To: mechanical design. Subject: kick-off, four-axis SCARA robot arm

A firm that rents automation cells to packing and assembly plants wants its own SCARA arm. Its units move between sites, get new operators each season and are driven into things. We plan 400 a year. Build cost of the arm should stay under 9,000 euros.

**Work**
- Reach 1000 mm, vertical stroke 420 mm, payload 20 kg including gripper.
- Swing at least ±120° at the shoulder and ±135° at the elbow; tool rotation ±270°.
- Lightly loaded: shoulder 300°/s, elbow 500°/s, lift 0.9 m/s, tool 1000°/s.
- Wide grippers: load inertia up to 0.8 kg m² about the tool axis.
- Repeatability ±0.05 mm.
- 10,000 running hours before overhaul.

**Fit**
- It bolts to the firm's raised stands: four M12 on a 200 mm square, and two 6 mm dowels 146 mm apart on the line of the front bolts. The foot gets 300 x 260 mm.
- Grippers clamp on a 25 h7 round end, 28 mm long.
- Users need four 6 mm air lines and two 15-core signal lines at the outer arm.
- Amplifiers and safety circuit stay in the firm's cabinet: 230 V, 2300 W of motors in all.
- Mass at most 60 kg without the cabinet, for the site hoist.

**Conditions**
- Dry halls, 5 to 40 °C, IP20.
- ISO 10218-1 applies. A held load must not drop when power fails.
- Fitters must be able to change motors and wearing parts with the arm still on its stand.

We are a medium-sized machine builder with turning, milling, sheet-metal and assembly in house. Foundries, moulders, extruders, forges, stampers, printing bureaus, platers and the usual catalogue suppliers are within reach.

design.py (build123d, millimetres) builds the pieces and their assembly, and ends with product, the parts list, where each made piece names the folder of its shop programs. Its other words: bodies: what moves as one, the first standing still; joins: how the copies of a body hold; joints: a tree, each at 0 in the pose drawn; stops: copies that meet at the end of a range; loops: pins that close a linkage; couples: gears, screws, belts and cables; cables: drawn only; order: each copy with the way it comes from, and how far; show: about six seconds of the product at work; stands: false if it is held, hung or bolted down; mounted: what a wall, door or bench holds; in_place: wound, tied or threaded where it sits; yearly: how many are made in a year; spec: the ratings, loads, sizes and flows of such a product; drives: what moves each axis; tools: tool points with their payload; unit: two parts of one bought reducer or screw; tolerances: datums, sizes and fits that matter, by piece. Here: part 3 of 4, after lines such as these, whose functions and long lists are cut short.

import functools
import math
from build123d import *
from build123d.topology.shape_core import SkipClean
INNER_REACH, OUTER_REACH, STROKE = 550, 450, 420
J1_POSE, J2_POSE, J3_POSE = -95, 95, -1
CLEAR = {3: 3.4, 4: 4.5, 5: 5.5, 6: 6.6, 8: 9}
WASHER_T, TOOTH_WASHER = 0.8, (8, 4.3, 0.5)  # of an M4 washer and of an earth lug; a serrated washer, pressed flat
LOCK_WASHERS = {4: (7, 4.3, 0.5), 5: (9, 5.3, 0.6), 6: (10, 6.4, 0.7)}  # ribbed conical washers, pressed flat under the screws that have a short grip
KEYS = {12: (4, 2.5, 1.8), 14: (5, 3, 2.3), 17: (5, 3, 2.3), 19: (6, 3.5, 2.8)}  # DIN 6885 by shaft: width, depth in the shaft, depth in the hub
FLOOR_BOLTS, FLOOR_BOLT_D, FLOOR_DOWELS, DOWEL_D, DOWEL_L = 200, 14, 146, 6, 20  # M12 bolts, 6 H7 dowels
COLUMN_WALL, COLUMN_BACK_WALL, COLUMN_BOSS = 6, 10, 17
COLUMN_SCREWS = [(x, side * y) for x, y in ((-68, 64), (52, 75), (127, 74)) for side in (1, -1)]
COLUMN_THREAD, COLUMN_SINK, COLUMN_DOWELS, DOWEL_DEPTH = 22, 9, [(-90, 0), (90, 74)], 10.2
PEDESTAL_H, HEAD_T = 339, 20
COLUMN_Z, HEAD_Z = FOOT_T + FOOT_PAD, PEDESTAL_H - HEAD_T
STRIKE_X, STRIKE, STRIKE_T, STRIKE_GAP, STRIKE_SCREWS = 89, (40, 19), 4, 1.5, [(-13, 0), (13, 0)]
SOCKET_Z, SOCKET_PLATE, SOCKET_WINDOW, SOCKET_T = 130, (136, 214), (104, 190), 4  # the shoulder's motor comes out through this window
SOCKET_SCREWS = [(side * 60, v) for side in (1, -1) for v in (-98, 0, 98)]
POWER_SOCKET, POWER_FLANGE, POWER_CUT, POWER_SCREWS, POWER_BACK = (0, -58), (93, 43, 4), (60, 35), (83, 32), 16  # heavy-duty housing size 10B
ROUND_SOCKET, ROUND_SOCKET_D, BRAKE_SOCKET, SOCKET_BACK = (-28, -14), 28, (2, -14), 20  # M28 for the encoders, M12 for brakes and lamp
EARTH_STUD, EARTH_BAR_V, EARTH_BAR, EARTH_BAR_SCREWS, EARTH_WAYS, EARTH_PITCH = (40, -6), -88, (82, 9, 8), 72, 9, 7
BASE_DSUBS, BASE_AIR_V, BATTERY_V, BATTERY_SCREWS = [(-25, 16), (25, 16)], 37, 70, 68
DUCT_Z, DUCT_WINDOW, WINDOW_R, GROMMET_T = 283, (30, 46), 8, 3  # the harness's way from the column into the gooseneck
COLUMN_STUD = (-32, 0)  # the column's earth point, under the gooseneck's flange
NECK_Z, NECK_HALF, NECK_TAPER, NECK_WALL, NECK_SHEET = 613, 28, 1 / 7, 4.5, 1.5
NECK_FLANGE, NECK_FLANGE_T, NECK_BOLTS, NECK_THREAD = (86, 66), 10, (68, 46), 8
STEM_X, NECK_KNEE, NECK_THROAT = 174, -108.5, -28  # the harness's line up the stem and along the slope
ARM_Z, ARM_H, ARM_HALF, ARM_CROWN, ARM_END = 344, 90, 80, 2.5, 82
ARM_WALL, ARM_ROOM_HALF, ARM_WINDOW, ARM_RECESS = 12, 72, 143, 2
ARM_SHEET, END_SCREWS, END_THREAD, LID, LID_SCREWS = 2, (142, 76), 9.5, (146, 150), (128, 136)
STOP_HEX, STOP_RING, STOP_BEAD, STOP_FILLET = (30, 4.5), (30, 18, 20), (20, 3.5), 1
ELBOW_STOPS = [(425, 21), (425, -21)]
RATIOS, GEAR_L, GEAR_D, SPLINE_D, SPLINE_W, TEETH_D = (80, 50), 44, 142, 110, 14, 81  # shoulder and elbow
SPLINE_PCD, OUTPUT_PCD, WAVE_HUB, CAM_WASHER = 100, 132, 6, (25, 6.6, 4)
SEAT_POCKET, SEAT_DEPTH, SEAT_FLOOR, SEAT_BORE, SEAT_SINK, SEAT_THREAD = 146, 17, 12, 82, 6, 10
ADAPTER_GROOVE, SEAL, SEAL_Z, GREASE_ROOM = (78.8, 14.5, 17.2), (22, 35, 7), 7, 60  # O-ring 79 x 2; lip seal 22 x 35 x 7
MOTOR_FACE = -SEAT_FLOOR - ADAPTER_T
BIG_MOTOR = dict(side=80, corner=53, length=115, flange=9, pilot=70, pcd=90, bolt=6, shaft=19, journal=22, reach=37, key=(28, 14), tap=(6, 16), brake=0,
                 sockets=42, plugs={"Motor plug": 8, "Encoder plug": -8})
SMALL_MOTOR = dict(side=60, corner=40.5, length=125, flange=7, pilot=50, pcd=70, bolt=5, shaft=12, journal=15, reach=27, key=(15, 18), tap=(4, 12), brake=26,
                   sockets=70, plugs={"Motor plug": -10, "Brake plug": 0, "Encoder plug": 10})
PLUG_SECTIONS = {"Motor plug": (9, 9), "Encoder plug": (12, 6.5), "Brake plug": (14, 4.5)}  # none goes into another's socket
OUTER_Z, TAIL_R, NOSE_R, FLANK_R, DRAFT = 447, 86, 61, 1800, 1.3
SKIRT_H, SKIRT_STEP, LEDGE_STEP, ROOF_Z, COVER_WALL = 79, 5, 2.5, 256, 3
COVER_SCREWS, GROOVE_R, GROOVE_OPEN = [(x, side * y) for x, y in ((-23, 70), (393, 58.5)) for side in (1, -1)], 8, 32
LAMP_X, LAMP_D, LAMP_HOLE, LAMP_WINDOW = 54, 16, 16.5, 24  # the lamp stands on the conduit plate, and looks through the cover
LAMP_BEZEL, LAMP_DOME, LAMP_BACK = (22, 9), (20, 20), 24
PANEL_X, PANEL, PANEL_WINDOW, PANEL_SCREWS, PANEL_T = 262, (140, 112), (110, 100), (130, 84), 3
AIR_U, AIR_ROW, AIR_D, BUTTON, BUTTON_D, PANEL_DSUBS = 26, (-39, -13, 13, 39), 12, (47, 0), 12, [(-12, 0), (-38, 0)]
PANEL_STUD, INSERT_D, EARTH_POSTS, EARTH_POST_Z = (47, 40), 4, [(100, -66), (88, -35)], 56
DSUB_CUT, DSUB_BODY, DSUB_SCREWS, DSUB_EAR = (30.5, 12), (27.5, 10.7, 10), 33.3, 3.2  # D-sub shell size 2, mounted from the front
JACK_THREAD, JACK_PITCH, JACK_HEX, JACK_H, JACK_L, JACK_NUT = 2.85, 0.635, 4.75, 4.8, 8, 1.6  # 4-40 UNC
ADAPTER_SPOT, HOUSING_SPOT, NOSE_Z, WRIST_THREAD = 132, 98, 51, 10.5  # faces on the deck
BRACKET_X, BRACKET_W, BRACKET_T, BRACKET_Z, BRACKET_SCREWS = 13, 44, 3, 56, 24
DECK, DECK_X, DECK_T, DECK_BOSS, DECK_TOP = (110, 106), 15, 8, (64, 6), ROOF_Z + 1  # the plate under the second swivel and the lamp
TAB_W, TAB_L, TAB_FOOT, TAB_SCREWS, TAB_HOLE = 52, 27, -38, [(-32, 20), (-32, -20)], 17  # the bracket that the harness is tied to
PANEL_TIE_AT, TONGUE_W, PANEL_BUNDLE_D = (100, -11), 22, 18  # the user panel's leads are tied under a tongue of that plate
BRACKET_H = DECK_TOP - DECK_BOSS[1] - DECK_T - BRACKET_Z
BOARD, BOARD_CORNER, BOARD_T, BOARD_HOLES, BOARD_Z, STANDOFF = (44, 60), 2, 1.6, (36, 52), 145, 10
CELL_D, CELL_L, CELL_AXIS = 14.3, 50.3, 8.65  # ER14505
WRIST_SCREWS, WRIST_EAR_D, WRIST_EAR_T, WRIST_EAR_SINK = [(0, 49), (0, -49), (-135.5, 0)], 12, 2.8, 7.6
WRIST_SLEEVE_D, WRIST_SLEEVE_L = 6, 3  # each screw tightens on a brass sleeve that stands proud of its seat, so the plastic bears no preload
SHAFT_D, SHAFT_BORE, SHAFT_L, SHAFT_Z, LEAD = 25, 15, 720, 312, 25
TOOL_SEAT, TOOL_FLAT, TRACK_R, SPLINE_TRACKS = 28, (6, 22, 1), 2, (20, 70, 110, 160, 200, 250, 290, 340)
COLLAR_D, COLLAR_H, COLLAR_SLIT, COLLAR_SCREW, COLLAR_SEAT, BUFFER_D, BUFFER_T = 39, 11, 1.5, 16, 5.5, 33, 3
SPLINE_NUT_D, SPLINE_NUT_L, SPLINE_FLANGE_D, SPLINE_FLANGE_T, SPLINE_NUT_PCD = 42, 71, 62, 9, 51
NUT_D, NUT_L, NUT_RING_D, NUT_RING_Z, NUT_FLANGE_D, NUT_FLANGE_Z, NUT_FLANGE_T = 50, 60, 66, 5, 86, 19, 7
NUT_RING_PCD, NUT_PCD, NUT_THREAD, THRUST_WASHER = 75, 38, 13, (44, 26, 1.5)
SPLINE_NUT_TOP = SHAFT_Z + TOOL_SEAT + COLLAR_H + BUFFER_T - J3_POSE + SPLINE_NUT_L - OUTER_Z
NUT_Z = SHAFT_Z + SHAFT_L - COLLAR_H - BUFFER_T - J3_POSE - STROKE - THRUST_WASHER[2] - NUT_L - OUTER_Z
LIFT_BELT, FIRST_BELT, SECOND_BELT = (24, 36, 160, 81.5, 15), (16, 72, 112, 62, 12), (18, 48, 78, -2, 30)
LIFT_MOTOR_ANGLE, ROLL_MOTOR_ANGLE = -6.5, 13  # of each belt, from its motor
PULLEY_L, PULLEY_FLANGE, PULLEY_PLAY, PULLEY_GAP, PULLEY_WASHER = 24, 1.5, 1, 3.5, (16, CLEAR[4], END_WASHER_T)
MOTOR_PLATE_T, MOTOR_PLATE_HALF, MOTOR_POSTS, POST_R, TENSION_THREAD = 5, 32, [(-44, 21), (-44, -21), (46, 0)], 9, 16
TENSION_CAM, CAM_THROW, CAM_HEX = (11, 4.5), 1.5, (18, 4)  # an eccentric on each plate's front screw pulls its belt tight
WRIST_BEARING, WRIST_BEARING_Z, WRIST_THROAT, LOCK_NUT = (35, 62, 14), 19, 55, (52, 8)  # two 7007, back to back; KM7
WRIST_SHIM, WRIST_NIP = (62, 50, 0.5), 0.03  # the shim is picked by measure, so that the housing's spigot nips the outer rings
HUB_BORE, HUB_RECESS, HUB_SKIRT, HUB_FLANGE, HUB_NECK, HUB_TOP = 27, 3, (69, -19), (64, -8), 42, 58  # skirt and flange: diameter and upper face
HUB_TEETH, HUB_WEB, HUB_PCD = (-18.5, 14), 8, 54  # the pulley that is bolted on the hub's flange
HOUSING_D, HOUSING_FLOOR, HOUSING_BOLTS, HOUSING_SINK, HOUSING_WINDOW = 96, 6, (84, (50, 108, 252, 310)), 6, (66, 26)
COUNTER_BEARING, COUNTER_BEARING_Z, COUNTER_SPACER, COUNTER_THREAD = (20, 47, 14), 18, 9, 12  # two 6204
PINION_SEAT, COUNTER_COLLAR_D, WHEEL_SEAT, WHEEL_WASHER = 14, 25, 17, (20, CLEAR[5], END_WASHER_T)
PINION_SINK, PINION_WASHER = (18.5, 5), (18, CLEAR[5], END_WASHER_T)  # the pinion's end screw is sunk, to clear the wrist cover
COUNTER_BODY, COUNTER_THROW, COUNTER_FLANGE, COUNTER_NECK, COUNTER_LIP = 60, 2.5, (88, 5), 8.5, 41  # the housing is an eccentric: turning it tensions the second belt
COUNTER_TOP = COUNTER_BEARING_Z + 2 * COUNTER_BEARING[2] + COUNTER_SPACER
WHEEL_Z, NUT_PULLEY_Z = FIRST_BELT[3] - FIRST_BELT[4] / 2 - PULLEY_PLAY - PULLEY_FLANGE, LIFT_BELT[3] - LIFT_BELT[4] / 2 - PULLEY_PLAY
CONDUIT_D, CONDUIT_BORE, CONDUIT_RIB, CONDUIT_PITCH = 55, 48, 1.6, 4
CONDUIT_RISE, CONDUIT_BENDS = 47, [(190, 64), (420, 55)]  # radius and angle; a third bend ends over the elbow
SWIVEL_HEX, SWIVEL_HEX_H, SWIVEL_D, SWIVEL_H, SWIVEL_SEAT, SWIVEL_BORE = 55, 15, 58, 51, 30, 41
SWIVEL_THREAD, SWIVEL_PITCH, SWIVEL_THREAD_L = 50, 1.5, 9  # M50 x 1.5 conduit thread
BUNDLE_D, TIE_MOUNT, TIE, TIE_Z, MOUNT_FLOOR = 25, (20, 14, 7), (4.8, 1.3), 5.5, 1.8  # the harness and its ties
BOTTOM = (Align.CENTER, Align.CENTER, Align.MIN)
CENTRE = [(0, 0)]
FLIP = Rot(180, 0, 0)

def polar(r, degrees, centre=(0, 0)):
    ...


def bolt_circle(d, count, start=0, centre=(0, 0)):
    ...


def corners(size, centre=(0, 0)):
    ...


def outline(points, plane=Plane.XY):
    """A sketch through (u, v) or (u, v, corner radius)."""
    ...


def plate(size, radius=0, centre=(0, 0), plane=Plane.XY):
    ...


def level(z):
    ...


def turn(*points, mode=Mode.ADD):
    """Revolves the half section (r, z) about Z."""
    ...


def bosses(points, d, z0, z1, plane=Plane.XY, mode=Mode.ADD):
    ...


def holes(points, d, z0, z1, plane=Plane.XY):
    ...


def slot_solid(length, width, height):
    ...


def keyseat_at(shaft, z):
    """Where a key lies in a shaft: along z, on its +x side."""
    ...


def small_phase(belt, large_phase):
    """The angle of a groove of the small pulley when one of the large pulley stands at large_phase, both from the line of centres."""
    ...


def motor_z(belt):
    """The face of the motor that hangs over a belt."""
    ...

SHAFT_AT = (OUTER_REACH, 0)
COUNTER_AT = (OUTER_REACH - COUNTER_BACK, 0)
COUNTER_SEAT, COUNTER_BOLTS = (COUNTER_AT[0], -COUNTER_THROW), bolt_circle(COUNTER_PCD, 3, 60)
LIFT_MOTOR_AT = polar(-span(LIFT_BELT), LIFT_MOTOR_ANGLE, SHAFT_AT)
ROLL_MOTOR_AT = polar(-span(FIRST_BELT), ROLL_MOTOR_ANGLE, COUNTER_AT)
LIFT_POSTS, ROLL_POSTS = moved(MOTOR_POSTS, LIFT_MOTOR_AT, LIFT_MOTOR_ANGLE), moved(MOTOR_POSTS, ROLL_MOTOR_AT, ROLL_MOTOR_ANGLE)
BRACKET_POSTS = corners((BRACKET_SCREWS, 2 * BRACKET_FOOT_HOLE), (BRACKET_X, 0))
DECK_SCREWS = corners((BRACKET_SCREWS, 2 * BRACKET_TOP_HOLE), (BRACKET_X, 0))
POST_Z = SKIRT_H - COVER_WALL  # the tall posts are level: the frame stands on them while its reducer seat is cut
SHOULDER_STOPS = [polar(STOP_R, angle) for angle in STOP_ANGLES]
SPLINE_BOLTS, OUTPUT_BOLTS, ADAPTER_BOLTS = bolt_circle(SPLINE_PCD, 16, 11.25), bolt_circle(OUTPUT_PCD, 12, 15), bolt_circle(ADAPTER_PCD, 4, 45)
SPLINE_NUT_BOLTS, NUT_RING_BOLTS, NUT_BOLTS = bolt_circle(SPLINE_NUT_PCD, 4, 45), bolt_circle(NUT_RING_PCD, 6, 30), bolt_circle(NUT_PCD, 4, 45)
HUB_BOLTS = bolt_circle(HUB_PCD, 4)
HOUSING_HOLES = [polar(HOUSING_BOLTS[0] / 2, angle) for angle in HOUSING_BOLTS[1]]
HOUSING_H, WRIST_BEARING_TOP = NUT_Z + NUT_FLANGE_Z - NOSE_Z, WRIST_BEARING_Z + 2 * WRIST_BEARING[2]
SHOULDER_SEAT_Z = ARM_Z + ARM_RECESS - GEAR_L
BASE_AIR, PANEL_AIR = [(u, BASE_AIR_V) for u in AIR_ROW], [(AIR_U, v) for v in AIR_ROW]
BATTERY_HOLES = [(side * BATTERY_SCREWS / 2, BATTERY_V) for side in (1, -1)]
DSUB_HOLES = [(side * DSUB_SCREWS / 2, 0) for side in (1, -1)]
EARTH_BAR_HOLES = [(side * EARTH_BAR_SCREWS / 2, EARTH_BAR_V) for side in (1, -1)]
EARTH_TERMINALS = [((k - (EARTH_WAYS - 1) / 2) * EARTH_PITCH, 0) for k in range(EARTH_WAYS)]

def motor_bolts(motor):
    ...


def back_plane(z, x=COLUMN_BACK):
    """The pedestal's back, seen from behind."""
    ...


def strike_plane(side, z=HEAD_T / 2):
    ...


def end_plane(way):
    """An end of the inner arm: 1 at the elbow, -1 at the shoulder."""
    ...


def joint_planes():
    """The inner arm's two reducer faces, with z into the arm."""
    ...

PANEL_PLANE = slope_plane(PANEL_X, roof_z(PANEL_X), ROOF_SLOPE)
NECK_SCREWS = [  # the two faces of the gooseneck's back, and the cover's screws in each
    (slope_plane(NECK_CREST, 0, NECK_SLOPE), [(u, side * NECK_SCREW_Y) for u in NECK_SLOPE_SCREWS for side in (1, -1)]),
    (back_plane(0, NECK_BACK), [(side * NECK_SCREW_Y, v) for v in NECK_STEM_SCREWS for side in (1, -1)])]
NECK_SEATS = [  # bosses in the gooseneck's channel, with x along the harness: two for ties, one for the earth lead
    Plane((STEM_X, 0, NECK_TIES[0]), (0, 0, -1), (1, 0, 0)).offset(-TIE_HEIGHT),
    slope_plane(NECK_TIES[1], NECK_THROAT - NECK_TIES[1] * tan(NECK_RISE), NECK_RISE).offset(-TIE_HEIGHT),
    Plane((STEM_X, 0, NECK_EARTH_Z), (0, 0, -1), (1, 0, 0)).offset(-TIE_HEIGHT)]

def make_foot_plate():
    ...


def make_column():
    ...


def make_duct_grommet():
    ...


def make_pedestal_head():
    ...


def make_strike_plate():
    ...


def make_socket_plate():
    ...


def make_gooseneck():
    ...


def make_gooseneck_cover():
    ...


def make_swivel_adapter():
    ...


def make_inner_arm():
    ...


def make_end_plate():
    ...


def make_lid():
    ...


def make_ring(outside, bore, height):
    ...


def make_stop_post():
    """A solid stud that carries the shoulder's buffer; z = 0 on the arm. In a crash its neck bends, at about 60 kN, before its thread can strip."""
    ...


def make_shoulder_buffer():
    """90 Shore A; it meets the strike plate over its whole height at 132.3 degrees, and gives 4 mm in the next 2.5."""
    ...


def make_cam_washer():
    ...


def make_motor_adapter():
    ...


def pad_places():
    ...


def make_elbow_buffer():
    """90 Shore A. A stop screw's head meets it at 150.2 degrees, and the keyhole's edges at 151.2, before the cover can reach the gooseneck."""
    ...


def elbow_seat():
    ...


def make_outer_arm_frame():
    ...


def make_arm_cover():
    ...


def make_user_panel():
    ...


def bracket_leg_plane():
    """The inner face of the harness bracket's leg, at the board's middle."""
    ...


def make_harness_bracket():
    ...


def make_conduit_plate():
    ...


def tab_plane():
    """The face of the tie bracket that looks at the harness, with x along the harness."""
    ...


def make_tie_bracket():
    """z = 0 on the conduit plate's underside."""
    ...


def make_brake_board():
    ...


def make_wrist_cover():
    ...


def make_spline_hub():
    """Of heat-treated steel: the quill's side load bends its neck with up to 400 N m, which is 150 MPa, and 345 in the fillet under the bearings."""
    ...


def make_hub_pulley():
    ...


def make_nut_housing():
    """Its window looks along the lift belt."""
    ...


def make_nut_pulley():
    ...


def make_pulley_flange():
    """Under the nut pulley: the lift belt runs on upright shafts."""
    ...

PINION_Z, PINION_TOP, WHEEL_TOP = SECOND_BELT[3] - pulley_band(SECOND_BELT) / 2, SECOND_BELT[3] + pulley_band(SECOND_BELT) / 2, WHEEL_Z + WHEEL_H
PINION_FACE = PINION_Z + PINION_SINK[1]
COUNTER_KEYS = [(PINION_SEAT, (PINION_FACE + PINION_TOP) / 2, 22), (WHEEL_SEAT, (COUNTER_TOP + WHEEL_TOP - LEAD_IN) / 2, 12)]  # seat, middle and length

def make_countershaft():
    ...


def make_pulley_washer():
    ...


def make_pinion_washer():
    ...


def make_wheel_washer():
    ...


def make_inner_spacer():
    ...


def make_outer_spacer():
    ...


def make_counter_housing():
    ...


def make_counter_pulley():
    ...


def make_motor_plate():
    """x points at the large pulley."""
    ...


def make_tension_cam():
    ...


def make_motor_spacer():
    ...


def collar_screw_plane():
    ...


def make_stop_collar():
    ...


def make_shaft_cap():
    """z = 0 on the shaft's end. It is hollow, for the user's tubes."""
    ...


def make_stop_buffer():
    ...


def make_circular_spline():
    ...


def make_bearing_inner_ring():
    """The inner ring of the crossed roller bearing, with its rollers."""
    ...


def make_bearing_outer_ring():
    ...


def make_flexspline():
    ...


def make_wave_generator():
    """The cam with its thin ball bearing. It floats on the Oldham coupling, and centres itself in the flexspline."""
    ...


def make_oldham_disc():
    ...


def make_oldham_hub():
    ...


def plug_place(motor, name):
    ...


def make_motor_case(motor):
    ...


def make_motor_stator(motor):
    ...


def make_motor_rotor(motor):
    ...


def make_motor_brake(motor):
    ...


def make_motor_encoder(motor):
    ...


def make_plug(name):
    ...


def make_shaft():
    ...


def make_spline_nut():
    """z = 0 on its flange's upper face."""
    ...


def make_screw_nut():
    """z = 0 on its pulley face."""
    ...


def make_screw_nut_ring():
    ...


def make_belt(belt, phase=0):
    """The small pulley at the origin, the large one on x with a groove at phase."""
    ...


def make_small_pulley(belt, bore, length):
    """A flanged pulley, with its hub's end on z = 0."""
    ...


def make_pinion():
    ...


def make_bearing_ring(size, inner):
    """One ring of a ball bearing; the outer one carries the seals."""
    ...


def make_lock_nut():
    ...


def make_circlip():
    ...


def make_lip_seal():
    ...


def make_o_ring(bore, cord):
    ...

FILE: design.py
# ---------------------------------------------------------------- bought: conduit, sockets, lamp, button, battery

def conduit_run():
    """The conduit's centre line in the inner arm's plane, as (point, heading, radius, length) for each stretch."""
    point, heading, run = Vector(0, 0, NECK_Z + SWIVEL_SEAT), 90, []
    for radius, amount in [(0, CONDUIT_RISE), *CONDUIT_BENDS, (None, None), (0, None)]:
        if radius is None:
            radius, amount = (INNER_REACH - point.X) / (1 + math.sin(math.radians(heading))), heading + 90
        length = radius * math.radians(amount) if radius else amount or point.Z - OUTER_Z - DECK_TOP - SWIVEL_SEAT
        run.append((point, heading, radius, length))
        point, heading = along_stretch(run[-1], length)
    return run


def along_stretch(stretch, s):
    point, heading, radius, _ = stretch
    after = heading - (math.degrees(s / radius) if radius else 0)
    chord = 2 * radius * math.sin(s / radius / 2) if radius else s
    x, z = polar(chord, (heading + after) / 2)
    return point + Vector(x, 0, z), after


def conduit_plane(fraction):
    run = conduit_run()
    s = fraction * sum(stretch[3] for stretch in run)
    while s > run[0][3] and len(run) > 1:
        s -= run.pop(0)[3]
    point, heading = along_stretch(run[0], s)
    x, z = polar(1, heading)
    return Plane(point, (z, 0, -x), (x, 0, z))


def make_conduit():
    steps = 2 * round(sum(stretch[3] for stretch in conduit_run()) / CONDUIT_PITCH)
    ribs = [Wire.make_circle(CONDUIT_D / 2 - CONDUIT_RIB * (k % 2), conduit_plane(k / steps)) for k in range(steps + 1)]
    bore = [Wire.make_circle(CONDUIT_BORE / 2, conduit_plane(k / 40)) for k in range(41)]
    walls = [face for wires in (ribs, bore) for face in Solid.make_loft(wires, ruled=True).faces() if face.geom_type != GeomType.PLANE]
    with BuildPart() as conduit:
        add(Solid(Shell(walls + [Face(ribs[end], [bore[end]]) for end in (0, -1)])).fix())
    return conduit.part


def make_swivel_base():
    """z = 0 under the adapter that it is screwed into."""
    bore, thread, face, foot = SWIVEL_BORE / 2, SWIVEL_THREAD / 2, SWIVEL_HEX_H, SWIVEL_HEX_H - SWIVEL_THREAD_L
    with BuildPart() as base:
        turn((bore, foot), (thread - 1, foot), (thread, foot + 1), (thread, face), (27, face), (27, 18.5), (23.5, 18.5), (23.5, 23), (25, 23), (25, 26), (bore, 26))
        with Locations((0, 0, face)), PolarLocations(27, 4):
            Box(3, 4, 3.5, align=BOTTOM, mode=Mode.SUBTRACT)  # for a hook spanner
    return base.part


def make_swivel_sleeve():
    r, hose = SWIVEL_D / 2, CONDUIT_D / 2
    with BuildPart() as sleeve:
        turn((23.53, 18.55), (r - 2, 18.55), (r - 2, 26), (r - 3, 26), (r - 3, 27.5), (r - 0.5, 27.5), (r, 28), (r, SWIVEL_H), (hose, SWIVEL_H), (hose, SWIVEL_SEAT),
             (SWIVEL_BORE / 2 + 2, SWIVEL_SEAT), (SWIVEL_BORE / 2, 26.05), (25.03, 26.05), (25.03, 22.95), (23.53, 22.95))
    return sleeve.part


def make_tie_mount():
    """A saddle with a tunnel for the tie, over its screw's head; x along the harness."""
    length, width, height = TIE_MOUNT
    with BuildPart() as mount:
        extrude(plate((length, width), 2), height)
        extrude(plate((TIE[0] + 0.4, width), plane=level(TIE_Z)), -TIE[1] - 0.1, mode=Mode.SUBTRACT)
        holes(CENTRE, CLEAR[4], 0, MOUNT_FLOOR)
        holes(CENTRE, 8.5, MOUNT_FLOOR, height)
    return mount.part


def make_cable_tie(bundle):
    """Drawn tight round a bundle and through its mount, with its tail cut off."""
    r, edge, centre = bundle / 2, (TIE_MOUNT[1] / 2, TIE_Z), (0, TIE_MOUNT[2] + bundle / 2)
    start = math.degrees(math.atan2(TIE_Z - centre[1], edge[0]) + math.acos(r / math.dist(edge, centre)))
    with BuildSketch() as inside:
        with BuildLine():
            arc = CenterArc(centre, r, start, 180 - 2 * start)
            Polyline(arc @ 1, (-edge[0], TIE_Z), edge, arc @ 0)
        make_face()
    with BuildSketch() as band:
        offset(inside.sketch, TIE[1])
        add(inside.sketch, mode=Mode.SUBTRACT)
    with BuildPart() as tie:
        extrude(Plane.YZ * band.sketch, TIE[0] / 2, both=True)
        extrude(plate((8, 8), 1, plane=level(centre[1] + r + 0.2)), 5)
    return tie.part


def hexagon(flats, z=0):
    return outline(bolt_circle(flats / math.cos(math.pi / 6), 6), level(z))


@functools.cache
def make_nut(thread, flats, height):
    with BuildPart() as nut:
        extrude(hexagon(flats), height)
        holes(CENTRE, thread, 0, height)
    return nut.part


def make_power_socket():
    """The motors' socket: a bulkhead housing with 18 pins; z = 0 on the plate's outer face."""
    length, width, flange = POWER_FLANGE
    with BuildPart() as socket:
        extrude(plate((length, width), 4), flange)
        extrude(plate((73, width), 6), 29)
        bosses([(x, 20) for x in (-13.5, 13.5)], 6, -width / 2 - 5, width / 2 + 5, Plane.XZ)  # studs for the hood's levers
        extrude(plate((65, 35), 3, plane=level(12)), 17, mode=Mode.SUBTRACT)
        with Locations((0, 0, 12)), GridLocations(8, 8, 6, 3):
            Cylinder(1.25, 12, align=BOTTOM)
        extrude(plate((POWER_CUT[0] - 3, POWER_CUT[1] - 1), 2), -POWER_BACK)
        holes(corners(POWER_SCREWS), CLEAR[4], 0, flange)
    return socket.part


def make_round_socket():
    """The encoders' socket; z = 0 on the plate's outer face."""
    r = ROUND_SOCKET_D / 2
    with BuildPart() as socket:
        turn((0, -SOCKET_BACK), (r, -SOCKET_BACK), (r, 0), (r + 4, 0), (r + 4, 3), (r + 1, 3), (r + 1, 20), (r - 1.5, 20), (r - 1.5, 6), (0, 6))
        bosses(bolt_circle(17, 12) + bolt_circle(8, 6), 1, 6, 15)
        extrude(plate((3, 2), 0, (0, r - 2), level(6)), 14)
    return socket.part


def make_brake_socket():
    """An A-coded M12 socket for the 24 V circuit; z = 0 on the plate's outer face."""
    with BuildPart() as socket:
        extrude(hexagon(16), 3)
        bosses(CENTRE, AIR_D, -SOCKET_BACK, 13)
        holes(CENTRE, 8.3, 4, 13)
        bosses(CENTRE + bolt_circle(5, 4, 45), 1, 4, 11)
        extrude(plate((1.4, 2), 0, (0, 4), level(4)), 9)
    return socket.part


def make_earth_bar():
    """A brass bar with a screw terminal for each earth wire; the terminals' screws are not drawn."""
    length, width, height = EARTH_BAR
    with BuildPart() as bar:
        extrude(plate((length, width)), height)
        holes(EARTH_TERMINALS, 4.2, 1, height)
        holes([(u, 0) for u, _ in EARTH_BAR_HOLES], CLEAR[4], 0, height)
    return bar.part


def make_air_bulkhead():
    with BuildPart() as union:
        extrude(hexagon(14), 4)
        turn((0, -20), (5.5, -20), (5.5, -18), (AIR_D / 2, -18), (AIR_D / 2, 6.5), (4, 6.5), (4, 7.5), (6, 7.5), (6, 9), (0, 9))
        holes(CENTRE, 4, -20, 9)
        holes(CENTRE, 6, -3, 9)
        holes(CENTRE, 6, -20, -8)
    return union.part


def make_dsub():
    """A 15-way D-sub socket with crimp contacts, which click in from behind."""
    with BuildPart() as socket:
        extrude(plate((39.2, 12.5), 1), 1)
        extrude(outline([(-12.6, 4, 2), (-11.4, -4, 2), (11.4, -4, 2), (12.6, 4, 2)]), 6)
        extrude(plate(DSUB_BODY[:2], 2), -DSUB_BODY[2])
        holes([(2.74 * k / 2, 1.4 if k % 2 else -1.4) for k in range(-7, 8)], 1.1, 2, 6)
        holes(DSUB_HOLES, 3.1, 0, 1)
    return socket.part


def make_jack_post():
    with BuildPart() as post:
        extrude(hexagon(JACK_HEX), JACK_H)
        bosses(CENTRE, JACK_THREAD, -JACK_L, 0)
        holes(CENTRE, JACK_THREAD, 1, JACK_H)
    return post.part


def make_lamp():
    (bezel, rim), (dome, top) = LAMP_BEZEL, LAMP_DOME
    with BuildPart() as lamp:
        turn((0, -LAMP_BACK), (LAMP_D / 2, -LAMP_BACK), (LAMP_D / 2, 0), (bezel / 2, 0), (bezel / 2, rim), (dome / 2, rim), (dome / 2, top, 8), (0, top))
    return lamp.part


def make_button():
    with BuildPart() as button:
        turn((0, -18), (BUTTON_D / 2, -18), (BUTTON_D / 2, 0), (7, 0), (7, 1), (6, 1.5), (4.5, 1.5), (4.5, 3.5, 0.5), (0, 3.5))
    return button.part


def make_battery_holder():
    """A cradle that clips round one AA cell, with two lugs; z = 0 on the plate."""
    with BuildPart() as tray:
        extrude(plate((56, 17), 1), CELL_AXIS + 2.6)
        extrude(plate((BATTERY_SCREWS + 8, 8), 3), 2)
        holes([(0, CELL_AXIS)], CELL_D, -CELL_L / 2, CELL_L / 2, Plane.YZ)
        holes([(u, 0) for u, _ in BATTERY_HOLES], CLEAR[3], 0, 2)
    return tray.part


def make_cell():
    with BuildPart() as cell:
        bosses(CENTRE, CELL_D, 0, CELL_L - 1.2)
        bosses(CENTRE, 5.1, 0, CELL_L)
    return cell.part


def make_ring_terminal():
    with BuildPart() as lug:
        extrude(plate((8, 15), 3.9, (0, 3.5)), WASHER_T)
        extrude(plate((5, 7), 1, (0, 11)), 4)
        holes(CENTRE, 4.3, 0, 1)
    return lug.part


# ---------------------------------------------------------------- bought: screws and pins

# Every screw in a reducer, a belt drive or a turning part goes in with medium threadlocker.
SCREWS = {
    "Foot screw": ("ISO4762", 8, 30), "Head screw": ("ISO4762", 8, 30), "Strike screw": ("ISO10642", 4, 12), "Stop screw": ("ISO4762", 10, 12),
    "Spline screw": ("ISO4762", 5, 30), "Output screw": ("ISO4762", 5, 25), "Adapter screw": ("ISO4762", 5, 20),
    "Arm motor screw": ("ISO4762", 6, 20), "Cam screw": ("ISO4762", 6, 16), "End plate screw": ("ISO4762", 5, 10), "Lid screw": ("ISO4762", 5, 12),
    "Gooseneck screw": ("ISO4762", 6, 20), "Crest screw": ("ISO4762", 4, 8), "Sheet screw": ("ISO7380", 4, 8), "Socket screw": ("ISO7380", 4, 12), "Small screw": ("ISO7380", 3, 6),
    "Earth screw": ("ISO7380", 4, 10), "Bond screw": ("ISO7380", 4, 8), "Tie screw": ("ISO7380", 4, 8), "Tab screw": ("ISO7380", 4, 10),
    "Wrist motor screw": ("ISO4762", 5, 12), "Tension screw": ("ISO4762", 5, 20), "Lift plate screw": ("ISO4762", 5, 35), "Pulley screw": ("ISO4762", 4, 12), "Wheel screw": ("ISO7380", 5, 12),
    "Housing screw": ("ISO4762", 5, 70), "Nut ring screw": ("ISO4762", 5, 16), "Nut pulley screw": ("ISO4762", 6, 30), "Spline nut screw": ("ISO4762", 5, 20), "Hub screw": ("ISO4762", 5, 20),
    "Bracket screw": ("ISO4762", 5, 12), "Cover screw": ("ISO4762", 4, 12), "Wrist cover screw": ("ISO4762", 4, 12), "Panel screw": ("ISO7380", 3, 8), "Collar screw": ("ISO4762", 4, 12)}


@functools.cache
def make_screw(name):
    """ISO4762 cap, ISO7380 button or ISO10642 countersunk screw."""
    standard, size, length = SCREWS[name]
    r, tip = size / 2, min(0.12 * size, 0.6)
    shank = [(0, -length), (r - tip, -length), (r, tip - length)]
    cap = {3: 5.5, 4: 7, 5: 8.5, 6: 10, 8: 13, 10: 16, 12: 18}[size] / 2
    head, key = {
        "ISO4762": ([(r, 0), (cap, 0), (cap, 0.9 * size), (0.9 * cap, size), (0, size)], {3: 2.5, 4: 3, 5: 4, 6: 5, 8: 6, 10: 8, 12: 10}[size]),
        "ISO7380": ([(r, 0), (0.95 * size, 0), (0.95 * size, 0.08 * size), (0.8 * size, 0.3 * size), (0.4 * size, 0.55 * size), (0, 0.55 * size)], 0.64 * size),
        "ISO10642": ([(r, -0.62 * size), (1.12 * size, 0), (0, 0)], 0.625 * size)}[standard]
    with BuildPart() as screw:
        turn(*shank, *head)
        extrude(hexagon(key, head[-1][1]), -0.55 * key - 0.2, mode=Mode.SUBTRACT)
    return screw.part


def make_dowel():
    with BuildPart() as pin:
        bosses(CENTRE, DOWEL_D + 0.01, 0, DOWEL_L)  # m6
        chamfer(pin.edges().filter_by(GeomType.CIRCLE), 0.6)
    return pin.part


def make_key(shaft, length):
    return slot_solid(length, KEYS[shaft][0], KEYS[shaft][0])


def make_panel_insert():
    """z = 0 on the cover's inner face, where its flange lies."""
    with BuildPart() as insert:
        bosses(CENTRE, INSERT_D + 0.08, 0, COVER_WALL)  # the knurl, 4.6 over its points, is drawn smooth
        bosses(CENTRE, 6, -0.8, 0)
        holes(CENTRE, 3, -0.8, COVER_WALL)
    return insert.part


def make_wrist_sleeve():
    return make_ring(WRIST_SLEEVE_D + 0.08, CLEAR[4], WRIST_SLEEVE_L)  # the knurl is drawn smooth


def make_lock_washer(size):
    return make_ring(*LOCK_WASHERS[size])  # its ribs are drawn smooth


def make_standoff():
    return make_nut(3, 5.5, STANDOFF)


# ---------------------------------------------------------------- where everything stands

def on(frame, points, z=0, flip=False):
    """Places at points of a frame; flipped, a screw goes in from below."""
    return [frame * Pos(u, v, z) * (FLIP if flip else Location()) for u, v in points]


def each(frames, points, z=0, flip=False):
    return [place for frame in frames for place in on(frame, points, z, flip)]


def spun(degrees):
    return Rot(0, 0, degrees)


def xyz(frame, point=(0, 0, 0)):
    return [round(v, 3) for v in (frame * Pos(*point)).position]


def way(frame, direction=(0, 0, 1)):
    return [round(v, 5) for v in ((frame * Pos(*direction)).position - frame.position).normalized()]


FLOOR, HEAD, NECK = Location(), Pos(0, 0, HEAD_Z), Pos(0, 0, NECK_Z)
SOCKETS, DUCT = back_plane(SOCKET_Z).location, back_plane(DUCT_Z).location
STRIKES = [HEAD * strike_plane(side).location for side in (1, -1)]
INNER = spun(180 + J1_POSE)
ARM, ELBOW = INNER * Pos(0, 0, ARM_Z), INNER * Pos(INNER_REACH, 0, OUTER_Z)
ARM_FACES, ARM_ENDS = [ARM * face.location for face in joint_planes()], [ARM * end_plane(end).location for end in (-1, 1)]
OUTER = ELBOW * spun(J2_POSE)
SEATS = [Pos(0, 0, SHOULDER_SEAT_Z), OUTER * elbow_seat() * spun(180)]  # the reducers' fixed sides
OUTPUTS = [INNER * Pos(0, 0, SHOULDER_SEAT_Z), ELBOW * elbow_seat()]
ARM_MOTORS = each(SEATS, CENTRE, MOTOR_FACE)
WRIST, COUNTER, PANEL_FACE = OUTER * Pos(*SHAFT_AT), OUTER * Pos(*COUNTER_AT), OUTER * PANEL_PLANE.location
QUILL = WRIST * Pos(0, 0, SHAFT_Z - OUTER_Z)
COLLARS = [QUILL * Pos(0, 0, z) * spun(-25) for z in (TOOL_SEAT, SHAFT_L - COLLAR_H)]
HOUSING, ECCENTRIC = WRIST * spun(LIFT_MOTOR_ANGLE), OUTER * Pos(*COUNTER_SEAT)

# The belts' teeth set the angle of each pulley
COUNTER_PHASE = small_phase(SECOND_BELT, 0)
COUNTERSHAFT = COUNTER * spun(COUNTER_PHASE)
DRIVEN = [(LIFT_BELT, LIFT_MOTOR_AT, LIFT_MOTOR_ANGLE, -LIFT_MOTOR_ANGLE), (FIRST_BELT, ROLL_MOTOR_AT, ROLL_MOTOR_ANGLE, COUNTER_PHASE - ROLL_MOTOR_ANGLE)]
MOUNTS = [OUTER * Pos(*at, motor_z(belt)) * spun(angle) for belt, at, angle, _ in DRIVEN]
WRIST_MOTORS = [mount * spun(180) * FLIP for mount in MOUNTS]
WRIST_ROTORS = [mount * spun(small_phase(belt, phase)) * FLIP for mount, (belt, _, _, phase) in zip(MOUNTS, DRIVEN)]
BELTS = [OUTER * Pos(*at, belt[3] - belt[4] / 2) * spun(angle) for belt, at, angle, _ in DRIVEN]

PULLEYS = each(WRIST_ROTORS, CENTRE, PULLEY_GAP) + on(COUNTERSHAFT, CENTRE, PINION_TOP, True)
PULLEY_ENDS, COUNTER_ENDS = each(PULLEYS[:2], CENTRE, PULLEY_L), on(COUNTER, CENTRE, PINION_FACE, True) + on(COUNTER, CENTRE, WHEEL_TOP)
TENSIONERS = each(MOUNTS, MOTOR_POSTS[:2]) + on(ECCENTRIC, COUNTER_BOLTS, NOSE_Z + COUNTER_FLANGE[1])
PLATE_SCREWS = [on(mount, MOTOR_POSTS[:2], 1) + on(mount, MOTOR_POSTS[2:], CAM_HEX[1]) for mount in MOUNTS]
PLUGS = {name: [motor * plug_place(kind, name) for motors, kind in ((ARM_MOTORS, BIG_MOTOR), (WRIST_MOTORS, SMALL_MOTOR)) for motor in motors if name in kind["plugs"]] for name in PLUG_SECTIONS}

BRACKETS = [OUTER * Pos(BRACKET_X, 0, BRACKET_Z) * spun(angle) for angle in (0, 180)]
BRIDGE, BOARD_SEAT = OUTER * Pos(0, 0, BRACKET_Z + BRACKET_H), BRACKETS[0] * bracket_leg_plane().location * spun(180)
SWIVELS = [NECK * spun(30), OUTER * Pos(0, 0, DECK_TOP)]
TIES = [NECK * seat.location for seat in NECK_SEATS[:2]] + [BRIDGE * tab_plane().location, BRIDGE * Pos(*PANEL_TIE_AT) * FLIP]
DSUBS = on(SOCKETS, BASE_DSUBS, SOCKET_T) + [place * spun(90) for place in on(PANEL_FACE, PANEL_DSUBS, PANEL_T)]
JACK_NUTS = each(DSUBS[:2], DSUB_HOLES, -SOCKET_T, True) + each(DSUBS[2:], DSUB_HOLES, -PANEL_T, True)
BULKHEADS = on(SOCKETS, BASE_AIR, SOCKET_T) + on(PANEL_FACE, PANEL_AIR, PANEL_T)
BATTERY, EARTHS = SOCKETS * Pos(0, BATTERY_V) * FLIP, SOCKETS * Pos(0, EARTH_BAR_V) * FLIP
EARTH_LUGS = [  # socket plate, user panel, twice the frame, column, gooseneck
    SOCKETS * Pos(*EARTH_STUD) * FLIP, PANEL_FACE * Pos(*PANEL_STUD) * FLIP, *[post * spun(angle) for post, angle in zip(on(OUTER, EARTH_POSTS, EARTH_POST_Z), (0, 90))],
    DUCT * Pos(*COLUMN_STUD, -COLUMN_BACK_WALL) * FLIP, NECK * NECK_SEATS[2].location * spun(-90)]
EARTH_SEATS, EARTH_CLAMPS = (each(EARTH_LUGS, CENTRE, WASHER_T + washer) for washer in (0, LOCK_WASHERS[4][2]))  # under and on each lug's lock washer
EARTH_SCREWS = on(SOCKETS, [EARTH_STUD], SOCKET_T) + on(PANEL_FACE, [PANEL_STUD], PANEL_T) + EARTH_CLAMPS[2:5]
SOCKET_FIXINGS = on(SOCKETS, SOCKET_SCREWS, SOCKET_T) + on(SOCKETS, corners(POWER_SCREWS, POWER_SOCKET), SOCKET_T + POWER_FLANGE[2]) + on(SOCKETS, EARTH_BAR_HOLES, -EARTH_BAR[2], True)
LAMP, PUSH = BRIDGE * Pos(LAMP_X, 0, DECK_T), PANEL_FACE * Pos(*BUTTON, PANEL_T)
SMALL_SCREWS = on(SOCKETS, BATTERY_HOLES, -2, True) + on(BOARD_SEAT, corners(BOARD_HOLES), -BRACKET_T, True) + on(BOARD_SEAT, corners(BOARD_HOLES), STANDOFF + BOARD_T)
SHEET_SEATS = [place for plane, points in NECK_SCREWS for place in on(NECK * plane.location, points, NECK_SHEET)]
END_SEATS, LID_SEATS = each(ARM_ENDS, corners(END_SCREWS), ARM_SHEET), each(ARM_FACES, corners(LID_SCREWS), ARM_H + ARM_SHEET)
CAM_SEATS, TAB_SEATS = each(SEATS, CENTRE, SPLINE_W + CAM_WASHER[2]), on(BRIDGE, TAB_SCREWS, -BRACKET_T, True)
BRACKET_SEATS = on(OUTER, BRACKET_POSTS, BRACKET_Z + BRACKET_T) + on(BRIDGE, DECK_SCREWS, -BRACKET_T, True)
PULLEY_SEATS = each(PULLEY_ENDS, CENTRE, PULLEY_WASHER[2])
WHEEL_SEATS = [end * Pos(0, 0, washer[2]) for end, washer in zip(COUNTER_ENDS, (PINION_WASHER, WHEEL_WASHER))]
SHOULDER_STOP = ARM * Pos(*SHOULDER_STOPS[0]) * FLIP

if __name__ == "__main__":
    assembly = Compound(children=[
        FLOOR * make_foot_plate(),  # Foot plate-1
        Pos(0, 0, COLUMN_Z) * make_column(),  # Column-1
        HEAD * make_pedestal_head(),  # Pedestal head-1
        *[place * make_dowel() for place in on(FLOOR, COLUMN_DOWELS, COLUMN_Z - DOWEL_L / 2) + on(HEAD, COLUMN_DOWELS, -DOWEL_L / 2)],  # Dowel
        *[place * make_screw("Foot screw") for place in on(FLOOR, COLUMN_SCREWS, COLUMN_SINK, True)],  # Foot screw
        *[place * make_screw("Head screw") for place in on(HEAD, COLUMN_SCREWS, HEAD_T - COLUMN_SINK)],  # Head screw
        *[place * make_strike_plate() for place in each(STRIKES, CENTRE, -STRIKE_T)],  # Strike plate
        *[place * make_screw("Strike screw") for place in each(STRIKES, STRIKE_SCREWS)],  # Strike screw

        SOCKETS * make_socket_plate(),  # Socket plate-1
        SOCKETS * Pos(*POWER_SOCKET, SOCKET_T) * make_power_socket(),  # Power socket-1
        SOCKETS * Pos(*ROUND_SOCKET, SOCKET_T) * make_round_socket(),  # Round socket-1
        SOCKETS * Pos(*ROUND_SOCKET) * FLIP * make_nut(ROUND_SOCKET_D, 32, 4),  # Socket nut-1
        SOCKETS * Pos(*BRAKE_SOCKET, SOCKET_T) * make_brake_socket(),  # Brake socket-1
        EARTHS * make_earth_bar(),  # Earth bar-1
        *[place * make_dsub() for place in DSUBS],  # D-sub socket
        *[place * make_jack_post() for place in each(DSUBS, DSUB_HOLES, 1)],  # Jack post
        *[place * make_nut(JACK_THREAD, JACK_HEX, JACK_NUT) for place in JACK_NUTS],  # Jack nut
        *[place * make_air_bulkhead() for place in BULKHEADS],  # Air bulkhead
        *[place * make_nut(AIR_D, 14, 2) for place in on(SOCKETS, BASE_AIR + [BRAKE_SOCKET], 0, True) + on(PANEL_FACE, PANEL_AIR + [BUTTON], 0, True)],  # Panel nut
        BATTERY * make_battery_holder(),  # Battery holder-1
        BATTERY * Location((-CELL_L / 2, 0, CELL_AXIS), (0, 90, 0)) * make_cell(),  # Cell-1
        *[place * make_ring_terminal() for place in EARTH_LUGS],  # Earth lug
        *[place * make_lock_washer(4) for place in EARTH_SEATS],  # Earth lock washer
        *[place * make_screw("Earth screw") for place in EARTH_SCREWS],  # Earth screw
        EARTH_CLAMPS[5] * make_screw("Bond screw"),  # Bond screw-1
        *[place * make_nut(4, 7, 3.2) for place in EARTH_CLAMPS[:2]],  # Earth nut
        *[place * make_screw("Socket screw") for place in SOCKET_FIXINGS],  # Socket screw
        *[place * make_screw("Small screw") for place in SMALL_SCREWS],  # Small screw
        DUCT * Pos(0, 0, -COLUMN_BACK_WALL) * make_duct_grommet(),  # Duct grommet-1
        NECK * make_gooseneck(),  # Gooseneck-1
        *[place * make_screw("Gooseneck screw") for place in on(DUCT, corners(NECK_BOLTS), NECK_FLANGE_T)],  # Gooseneck screw
        NECK * make_gooseneck_cover(),  # Gooseneck cover-1
        *[place * make_ring(*TOOTH_WASHER) for place in SHEET_SEATS[2:] + TAB_SEATS],  # Tooth washer
        *[place * make_lock_washer(4) for place in SHEET_SEATS[:2]],  # Crest lock washer
        *[place * make_screw("Crest screw") for place in each(SHEET_SEATS[:2], CENTRE, LOCK_WASHERS[4][2])],  # Crest screw
        *[place * make_screw("Sheet screw") for place in each(SHEET_SEATS[2:], CENTRE, TOOTH_WASHER[2])],  # Sheet screw

        SEATS[0] * make_circular_spline(),  # Shoulder circular spline-1
        SEATS[0] * make_bearing_inner_ring(),  # Shoulder roller inner ring-1
        OUTPUTS[0] * make_bearing_outer_ring(),  # Shoulder roller outer ring-1
        OUTPUTS[0] * make_flexspline(),  # Shoulder flexspline-1
        SEATS[0] * make_wave_generator(),  # Shoulder wave generator-1
        SEATS[0] * make_oldham_disc(),  # Shoulder Oldham disc-1
        SEATS[0] * make_oldham_hub(),  # Shoulder Oldham hub-1
        SEATS[1] * make_circular_spline(),  # Circular spline-1
        SEATS[1] * make_bearing_inner_ring(),  # Roller inner ring-1
        OUTPUTS[1] * make_bearing_outer_ring(),  # Roller outer ring-1
        OUTPUTS[1] * make_flexspline(),  # Flexspline-1
        SEATS[1] * make_wave_generator(),  # Wave generator-1
        SEATS[1] * make_oldham_disc(),  # Oldham disc-1
        SEATS[1] * make_oldham_hub(),  # Oldham hub-1
        *[place * make_o_ring(86, 1.5) for place in each(SEATS, CENTRE, 0.575)],  # Seat O-ring
        *[place * make_o_ring(118, 2) for place in each(OUTPUTS, CENTRE, GEAR_L - 0.775)],  # Output O-ring
        *[place * make_screw("Spline screw") for place in each(SEATS, SPLINE_BOLTS, SEAT_SINK - SEAT_FLOOR, True)],  # Spline screw
        *[place * make_screw("Output screw") for place in each(ARM_FACES, OUTPUT_BOLTS, ARM_WALL)],  # Output screw
        *[motor * make_motor_adapter() for motor in ARM_MOTORS],  # Motor adapter
        *[place * make_o_ring(79, 2) for place in each(ARM_MOTORS, CENTRE, sum(ADAPTER_GROOVE[1:]) / 2)],  # Adapter O-ring
        *[place * make_lip_seal() for place in each(ARM_MOTORS, CENTRE, SEAL_Z)],  # Lip seal
        *[place * make_screw("Adapter screw") for place in each(ARM_MOTORS, ADAPTER_BOLTS, 0, True)],  # Adapter screw
        *[motor * make_motor_case(BIG_MOTOR) for motor in ARM_MOTORS],  # Arm motor case
        *[motor * make_motor_stator(BIG_MOTOR) for motor in ARM_MOTORS],  # Arm motor stator
        *[motor * make_motor_rotor(BIG_MOTOR) for motor in ARM_MOTORS],  # Arm motor rotor
        *[motor * make_motor_encoder(BIG_MOTOR) for motor in ARM_MOTORS],  # Arm motor encoder
        *[place * make_screw("Arm motor screw") for place in each(ARM_MOTORS, motor_bolts(BIG_MOTOR), -BIG_MOTOR["flange"], True)],  # Arm motor screw
        *[motor * keyseat_at(BIG_MOTOR["shaft"], BIG_MOTOR["key"][0]) * make_key(BIG_MOTOR["shaft"], BIG_MOTOR["key"][1]) for motor in ARM_MOTORS],  # Cam key
        *[place * make_cam_washer() for place in each(SEATS, CENTRE, SPLINE_W)],  # Cam washer
        *[place * make_lock_washer(6) for place in CAM_SEATS],  # Cam lock washer
        *[place * make_screw("Cam screw") for place in each(CAM_SEATS, CENTRE, LOCK_WASHERS[6][2])],  # Cam screw

        ARM * make_inner_arm(),  # Inner arm-1
        *[end * make_end_plate() for end in ARM_ENDS],  # End plate
        *[place * make_lock_washer(5) for place in END_SEATS + LID_SEATS],  # Arm lock washer
        *[place * make_screw("End plate screw") for place in each(END_SEATS, CENTRE, LOCK_WASHERS[5][2])],  # End plate screw
        *[place * make_lid() for place in each(ARM_FACES, CENTRE, ARM_H)],  # Lid
        *[place * make_screw("Lid screw") for place in each(LID_SEATS, CENTRE, LOCK_WASHERS[5][2])],  # Lid screw
        *[place * make_screw("Stop screw") for place in on(ARM, ELBOW_STOPS, ARM_H)],  # Stop screw
        SHOULDER_STOP * make_stop_post(),  # Stop post-1
        SHOULDER_STOP * Pos(0, 0, STOP_HEX[1]) * make_shoulder_buffer(),  # Shoulder buffer-1

        OUTER * make_outer_arm_frame(),  # Outer arm frame-1
        *[OUTER * place * make_elbow_buffer() for place in pad_places()],  # Elbow buffer
        *[place * make_bearing_ring(WRIST_BEARING, True) for k in (0, 1) for place in on(WRIST, CENTRE, WRIST_BEARING_Z + k * WRIST_BEARING[2])],  # Wrist bearing inner
        *[place * make_bearing_ring(WRIST_BEARING, False) for k in (0, 1) for place in on(WRIST, CENTRE, WRIST_BEARING_Z + k * WRIST_BEARING[2])],  # Wrist bearing outer
        WRIST * make_spline_hub(),  # Spline hub-1
        WRIST * make_hub_pulley(),  # Hub pulley-1
        *[place * make_screw("Hub screw") for place in on(WRIST, HUB_BOLTS, HUB_FLANGE[1] + HUB_WEB)],  # Hub screw
        WRIST * Pos(0, 0, WRIST_BEARING_TOP) * make_ring(*WRIST_SHIM),  # Shim-1
        WRIST * Pos(0, 0, WRIST_BEARING_TOP) * make_lock_nut(),  # Lock nut-1
        WRIST * Pos(0, 0, SPLINE_NUT_TOP) * make_spline_nut(),  # Spline nut-1
        *[place * make_screw("Spline nut screw") for place in on(WRIST, SPLINE_NUT_BOLTS, SPLINE_NUT_TOP - SPLINE_FLANGE_T, True)],  # Spline nut screw
        HOUSING * Pos(0, 0, NOSE_Z) * make_nut_housing(),  # Nut housing-1
        *[place * make_screw("Housing screw") for place in on(HOUSING, HOUSING_HOLES, NOSE_Z + HOUSING_H - HOUSING_SINK)],  # Housing screw
        WRIST * Pos(0, 0, NUT_Z) * make_screw_nut(),  # Screw nut-1
        HOUSING * Pos(0, 0, NUT_Z) * make_screw_nut_ring(),  # Screw nut ring-1
        *[place * make_screw("Nut ring screw") for place in on(HOUSING, NUT_RING_BOLTS, NUT_Z + NUT_FLANGE_Z + NUT_FLANGE_T)],  # Nut ring screw
        WRIST * Pos(0, 0, NUT_Z + NUT_L) * make_ring(*THRUST_WASHER),  # Thrust washer-1
        WRIST * Pos(0, 0, NUT_PULLEY_Z) * make_nut_pulley(),  # Nut pulley-1
        WRIST * Pos(0, 0, NUT_PULLEY_Z - PULLEY_FLANGE) * make_pulley_flange(),  # Pulley flange-1
        *[place * make_screw("Nut pulley screw") for place in on(WRIST, NUT_BOLTS, NUT_PULLEY_Z - PULLEY_FLANGE, True)],  # Nut pulley screw
        QUILL * make_shaft(),  # Shaft-1
        QUILL * Pos(0, 0, SHAFT_L) * make_shaft_cap(),  # Shaft cap-1
        *[collar * make_stop_collar() for collar in COLLARS],  # Stop collar
        *[collar * collar_screw_plane().location * Pos(0, 0, COLLAR_SEAT) * make_screw("Collar screw") for collar in COLLARS],  # Collar screw
        *[collar * Pos(0, 0, z) * make_stop_buffer() for collar, z in zip(COLLARS, (COLLAR_H, -BUFFER_T))],  # Stop buffer

        COUNTERSHAFT * make_countershaft(),  # Countershaft-1
        ECCENTRIC * make_counter_housing(),  # Counter housing-1
        *[COUNTER * Pos(0, 0, z) * make_bearing_ring(COUNTER_BEARING, True) for z in (COUNTER_BEARING_Z, COUNTER_TOP - COUNTER_BEARING[2])],  # Counter bearing inner
        *[COUNTER * Pos(0, 0, z) * make_bearing_ring(COUNTER_BEARING, False) for z in (COUNTER_BEARING_Z, COUNTER_TOP - COUNTER_BEARING[2])],  # Counter bearing outer
        COUNTER * Pos(0, 0, COUNTER_BEARING_Z + COUNTER_BEARING[2]) * make_inner_spacer(),  # Inner spacer-1
        COUNTER * Pos(0, 0, COUNTER_BEARING_Z + COUNTER_BEARING[2]) * make_outer_spacer(),  # Outer spacer-1
        COUNTER * Pos(0, 0, COUNTER_TOP) * make_circlip(),  # Circlip-1
        COUNTERSHAFT * keyseat_at(*COUNTER_KEYS[0][:2]) * make_key(PINION_SEAT, COUNTER_KEYS[0][2]),  # Pinion key-1
        COUNTERSHAFT * keyseat_at(*COUNTER_KEYS[1][:2]) * make_key(WHEEL_SEAT, COUNTER_KEYS[1][2]),  # Wheel key-1
        COUNTERSHAFT * Pos(0, 0, WHEEL_Z) * make_counter_pulley(),  # Counter pulley-1
        COUNTER_ENDS[0] * make_pinion_washer(),  # Pinion washer-1
        COUNTER_ENDS[1] * make_wheel_washer(),  # Wheel washer-1
        *[place * make_lock_washer(5) for place in WHEEL_SEATS],  # Wheel lock washer
        *[place * make_screw("Wheel screw") for place in each(WHEEL_SEATS, CENTRE, LOCK_WASHERS[5][2])],  # Wheel screw
        *[place * make_motor_spacer() for place in on(OUTER, LIFT_POSTS, POST_Z)],  # Motor spacer
        *[place * make_motor_plate() for place in each(MOUNTS, CENTRE, -MOTOR_PLATE_T)],  # Motor plate
        *[place * make_tension_cam() for place in each(MOUNTS, [(MOTOR_POSTS[2][0], CAM_THROW)])],  # Tension cam
        *[place * make_ring(10, 5.3, 1) for place in TENSIONERS],  # Tension washer
        *[place * make_screw("Lift plate screw") for place in PLATE_SCREWS[0]],  # Lift plate screw
        *[place * make_screw("Tension screw") for place in PLATE_SCREWS[1] + each(TENSIONERS[4:], CENTRE, 1)],  # Tension screw
        *[motor * make_motor_case(SMALL_MOTOR) for motor in WRIST_MOTORS],  # Wrist motor case
        *[motor * make_motor_stator(SMALL_MOTOR) for motor in WRIST_MOTORS],  # Wrist motor stator
        *[rotor * make_motor_rotor(SMALL_MOTOR) for rotor in WRIST_ROTORS],  # Wrist motor rotor
        *[motor * make_motor_brake(SMALL_MOTOR) for motor in WRIST_MOTORS],  # Wrist motor brake
        *[motor * make_motor_encoder(SMALL_MOTOR) for motor in WRIST_MOTORS],  # Wrist motor encoder
        *[place * make_screw("Wrist motor screw") for place in each(WRIST_MOTORS, motor_bolts(SMALL_MOTOR), -SMALL_MOTOR["flange"], True)],  # Wrist motor screw
        *[rotor * keyseat_at(SMALL_MOTOR["shaft"], SMALL_MOTOR["key"][0]) * make_key(SMALL_MOTOR["shaft"], SMALL_MOTOR["key"][1]) for rotor in WRIST_ROTORS],  # Pulley key
        PULLEYS[0] * make_small_pulley(LIFT_BELT, SMALL_MOTOR["shaft"], PULLEY_L),  # Lift pulley-1
        PULLEYS[1] * make_small_pulley(FIRST_BELT, SMALL_MOTOR["shaft"], PULLEY_L),  # Roll pulley-1
        PULLEYS[2] * make_pinion(),  # Counter pinion-1

        *[end * make_pulley_washer() for end in PULLEY_ENDS],  # Pulley washer
        *[place * make_lock_washer(4) for place in PULLEY_SEATS],  # Pulley lock washer
        *[place * make_screw("Pulley screw") for place in each(PULLEY_SEATS, CENTRE, LOCK_WASHERS[4][2])],  # Pulley screw
        BELTS[0] * make_belt(LIFT_BELT, DRIVEN[0][3]),  # Lift belt-1
        BELTS[1] * make_belt(FIRST_BELT, DRIVEN[1][3]),  # First roll belt-1
        COUNTER * Pos(0, 0, SECOND_BELT[3] - SECOND_BELT[4] / 2) * make_belt(SECOND_BELT),  # Second roll belt-1
        *[place * make_plug("Motor plug") for place in PLUGS["Motor plug"]],  # Motor plug
        *[place * make_plug("Encoder plug") for place in PLUGS["Encoder plug"]],  # Encoder plug
        *[place * make_plug("Brake plug") for place in PLUGS["Brake plug"]],  # Brake plug

        *[bracket * make_harness_bracket() for bracket in BRACKETS],  # Harness bracket
        BRIDGE * make_conduit_plate(),  # Conduit plate-1
        BRIDGE * make_tie_bracket(),  # Tie bracket-1
        *[place * make_tie_mount() for place in TIES],  # Tie mount
        *[place * make_screw("Tie screw") for place in each(TIES, CENTRE, MOUNT_FLOOR)],  # Tie screw
        *[place * make_screw("Tab screw") for place in each(TAB_SEATS, CENTRE, TOOTH_WASHER[2])],  # Tab screw
        *[place * make_cable_tie(BUNDLE_D) for place in TIES[:3]],  # Cable tie
        TIES[3] * make_cable_tie(PANEL_BUNDLE_D),  # Panel cable tie-1
        *[place * make_lock_washer(5) for place in BRACKET_SEATS],  # Bracket lock washer
        *[place * make_screw("Bracket screw") for place in each(BRACKET_SEATS, CENTRE, LOCK_WASHERS[5][2])],  # Bracket screw
        *[place * make_standoff() for place in on(BOARD_SEAT, corners(BOARD_HOLES))],  # Standoff
        BOARD_SEAT * Pos(0, 0, STANDOFF) * make_brake_board(),  # Brake board-1
        OUTER * make_arm_cover(),  # Arm cover-1
        WRIST * make_wrist_cover(),  # Wrist cover-1
        *[place * make_wrist_sleeve() for place in on(WRIST, WRIST_SCREWS, -WRIST_SLEEVE_L)],  # Wrist cover sleeve
        *[place * make_ring(9, 4.3, WASHER_T) for place in on(OUTER, COVER_SCREWS, SKIRT_H)],  # Cover washer
        *[place * make_screw("Cover screw") for place in on(OUTER, COVER_SCREWS, SKIRT_H + WASHER_T)],  # Cover screw
        *[place * make_screw("Wrist cover screw") for place in on(WRIST, WRIST_SCREWS, -WRIST_SLEEVE_L, True)],  # Wrist cover screw
        PANEL_FACE * make_user_panel(),  # User panel-1
        *[place * make_screw("Panel screw") for place in on(PANEL_FACE, corners(PANEL_SCREWS), PANEL_T)],  # Panel screw
        *[place * make_panel_insert() for place in on(PANEL_FACE, corners(PANEL_SCREWS), -COVER_WALL)],  # Panel insert
        PUSH * make_button(),  # Release button-1
        LAMP * make_lamp(),  # Lamp-1
        LAMP * Pos(0, 0, -DECK_T) * FLIP * make_nut(LAMP_D, 19, 2.5),  # Lamp nut-1
        *[swivel * make_swivel_adapter() for swivel in SWIVELS],  # Swivel adapter
        *[swivel * make_swivel_base() for swivel in SWIVELS],  # Swivel base
        *[swivel * make_swivel_sleeve() for swivel in SWIVELS],  # Swivel sleeve
        INNER * make_conduit(),  # Conduit-1
    ])


# ---------------------------------------------------------------- harness

RING = [(6.5, 190), (6, 229), (5, 262), (6, 295), (6.5, 334), (5, 9), (6, 42), (6.5, 81), (5, 117), (6, 150)]  # diameter and angle of the bundle's outer leads
BUNDLE = [polar((BUNDLE_D - d) / 2, angle) for d, angle in RING] + [polar(r, angle) for r, angle in ((3.5, 190), (3.5, 283), (3.5, 16), (5, 103))]
LANES = [  # for each lead: its place in the bundle, the point in the pedestal from which it joins it, and the height at which it turns off in the outer arm
    (0, (94, -17, 120), 201), (8, (76, 17, 210), 212), (4, (103, 2, 204), 197), (2, (90, -37, 209), 191), (7, (78, 52, 159), 202), (12, (101, -8, 155), 198),  # motors and encoders
    (10, (84, 0, 212), 199), (9, (73, -3, 186), 190), (1, (102, -12, 200), 184), (6, (100, 33, 206), 191), (3, (91, -32, 195), 191),  # brakes, and the user's air
    (11, (107, -13, 203), 202), (5, (117, 44, 200), 196), (13, (104, 11, 209), 208)]  # the user's signals, and earth
PANEL_RING = [(6, 204), (6, 143), (6, 82), (6, 270), (5, 323), (5, 29), (3, 356)]  # diameter and angle of the user panel's leads in their tie; its earth lead lies in their middle
PANEL_BUNDLE, PANEL_TIE_RUN = [polar((PANEL_BUNDLE_D - d) / 2, angle) for d, angle in PANEL_RING] + CENTRE, 20
PANEL_LOOPS = [  # for each lead to the user panel: the point from which it runs into the tie, the corners of its service loop, and its straight run into the panel
    ((39, -56, 184), [(146, -7, 210), (200, 4, 141)], 41), ((-7, -39, 181), [(240, -12, 196), (226, -21, 150)], 42),  # air
    ((43, 1, 210), [(200, 20, 190), (249, 7, 120)], 30), ((72, 3, 192), [(167, 4, 143), (208, 45, 137)], 23),
    ((29, -3, 180), [(183, 7, 156), (207, 32, 126)], 53), ((57, 15, 227), [(177, 51, 233), (174, 17, 174)], 57),  # signals
    ((44, 44, 200), [(169, 27, 205), (251, 27, 142)], 37), ((31, -31, 191), [(191, 7, 136), (252, 30, 174)], 24)]  # button and earth
RISER_X, BUNDLE_BEND, CABLE_BEND = 85, 36, 3.3
BUNDLE_WAY = [(RISER_X, 238), (RISER_X, DUCT_Z), (STEM_X, DUCT_Z), (STEM_X, NECK_Z + NECK_KNEE), (0, NECK_Z + NECK_THROAT), (0, NECK_Z + SWIVEL_SEAT)]
CONDUIT_STATIONS = 16
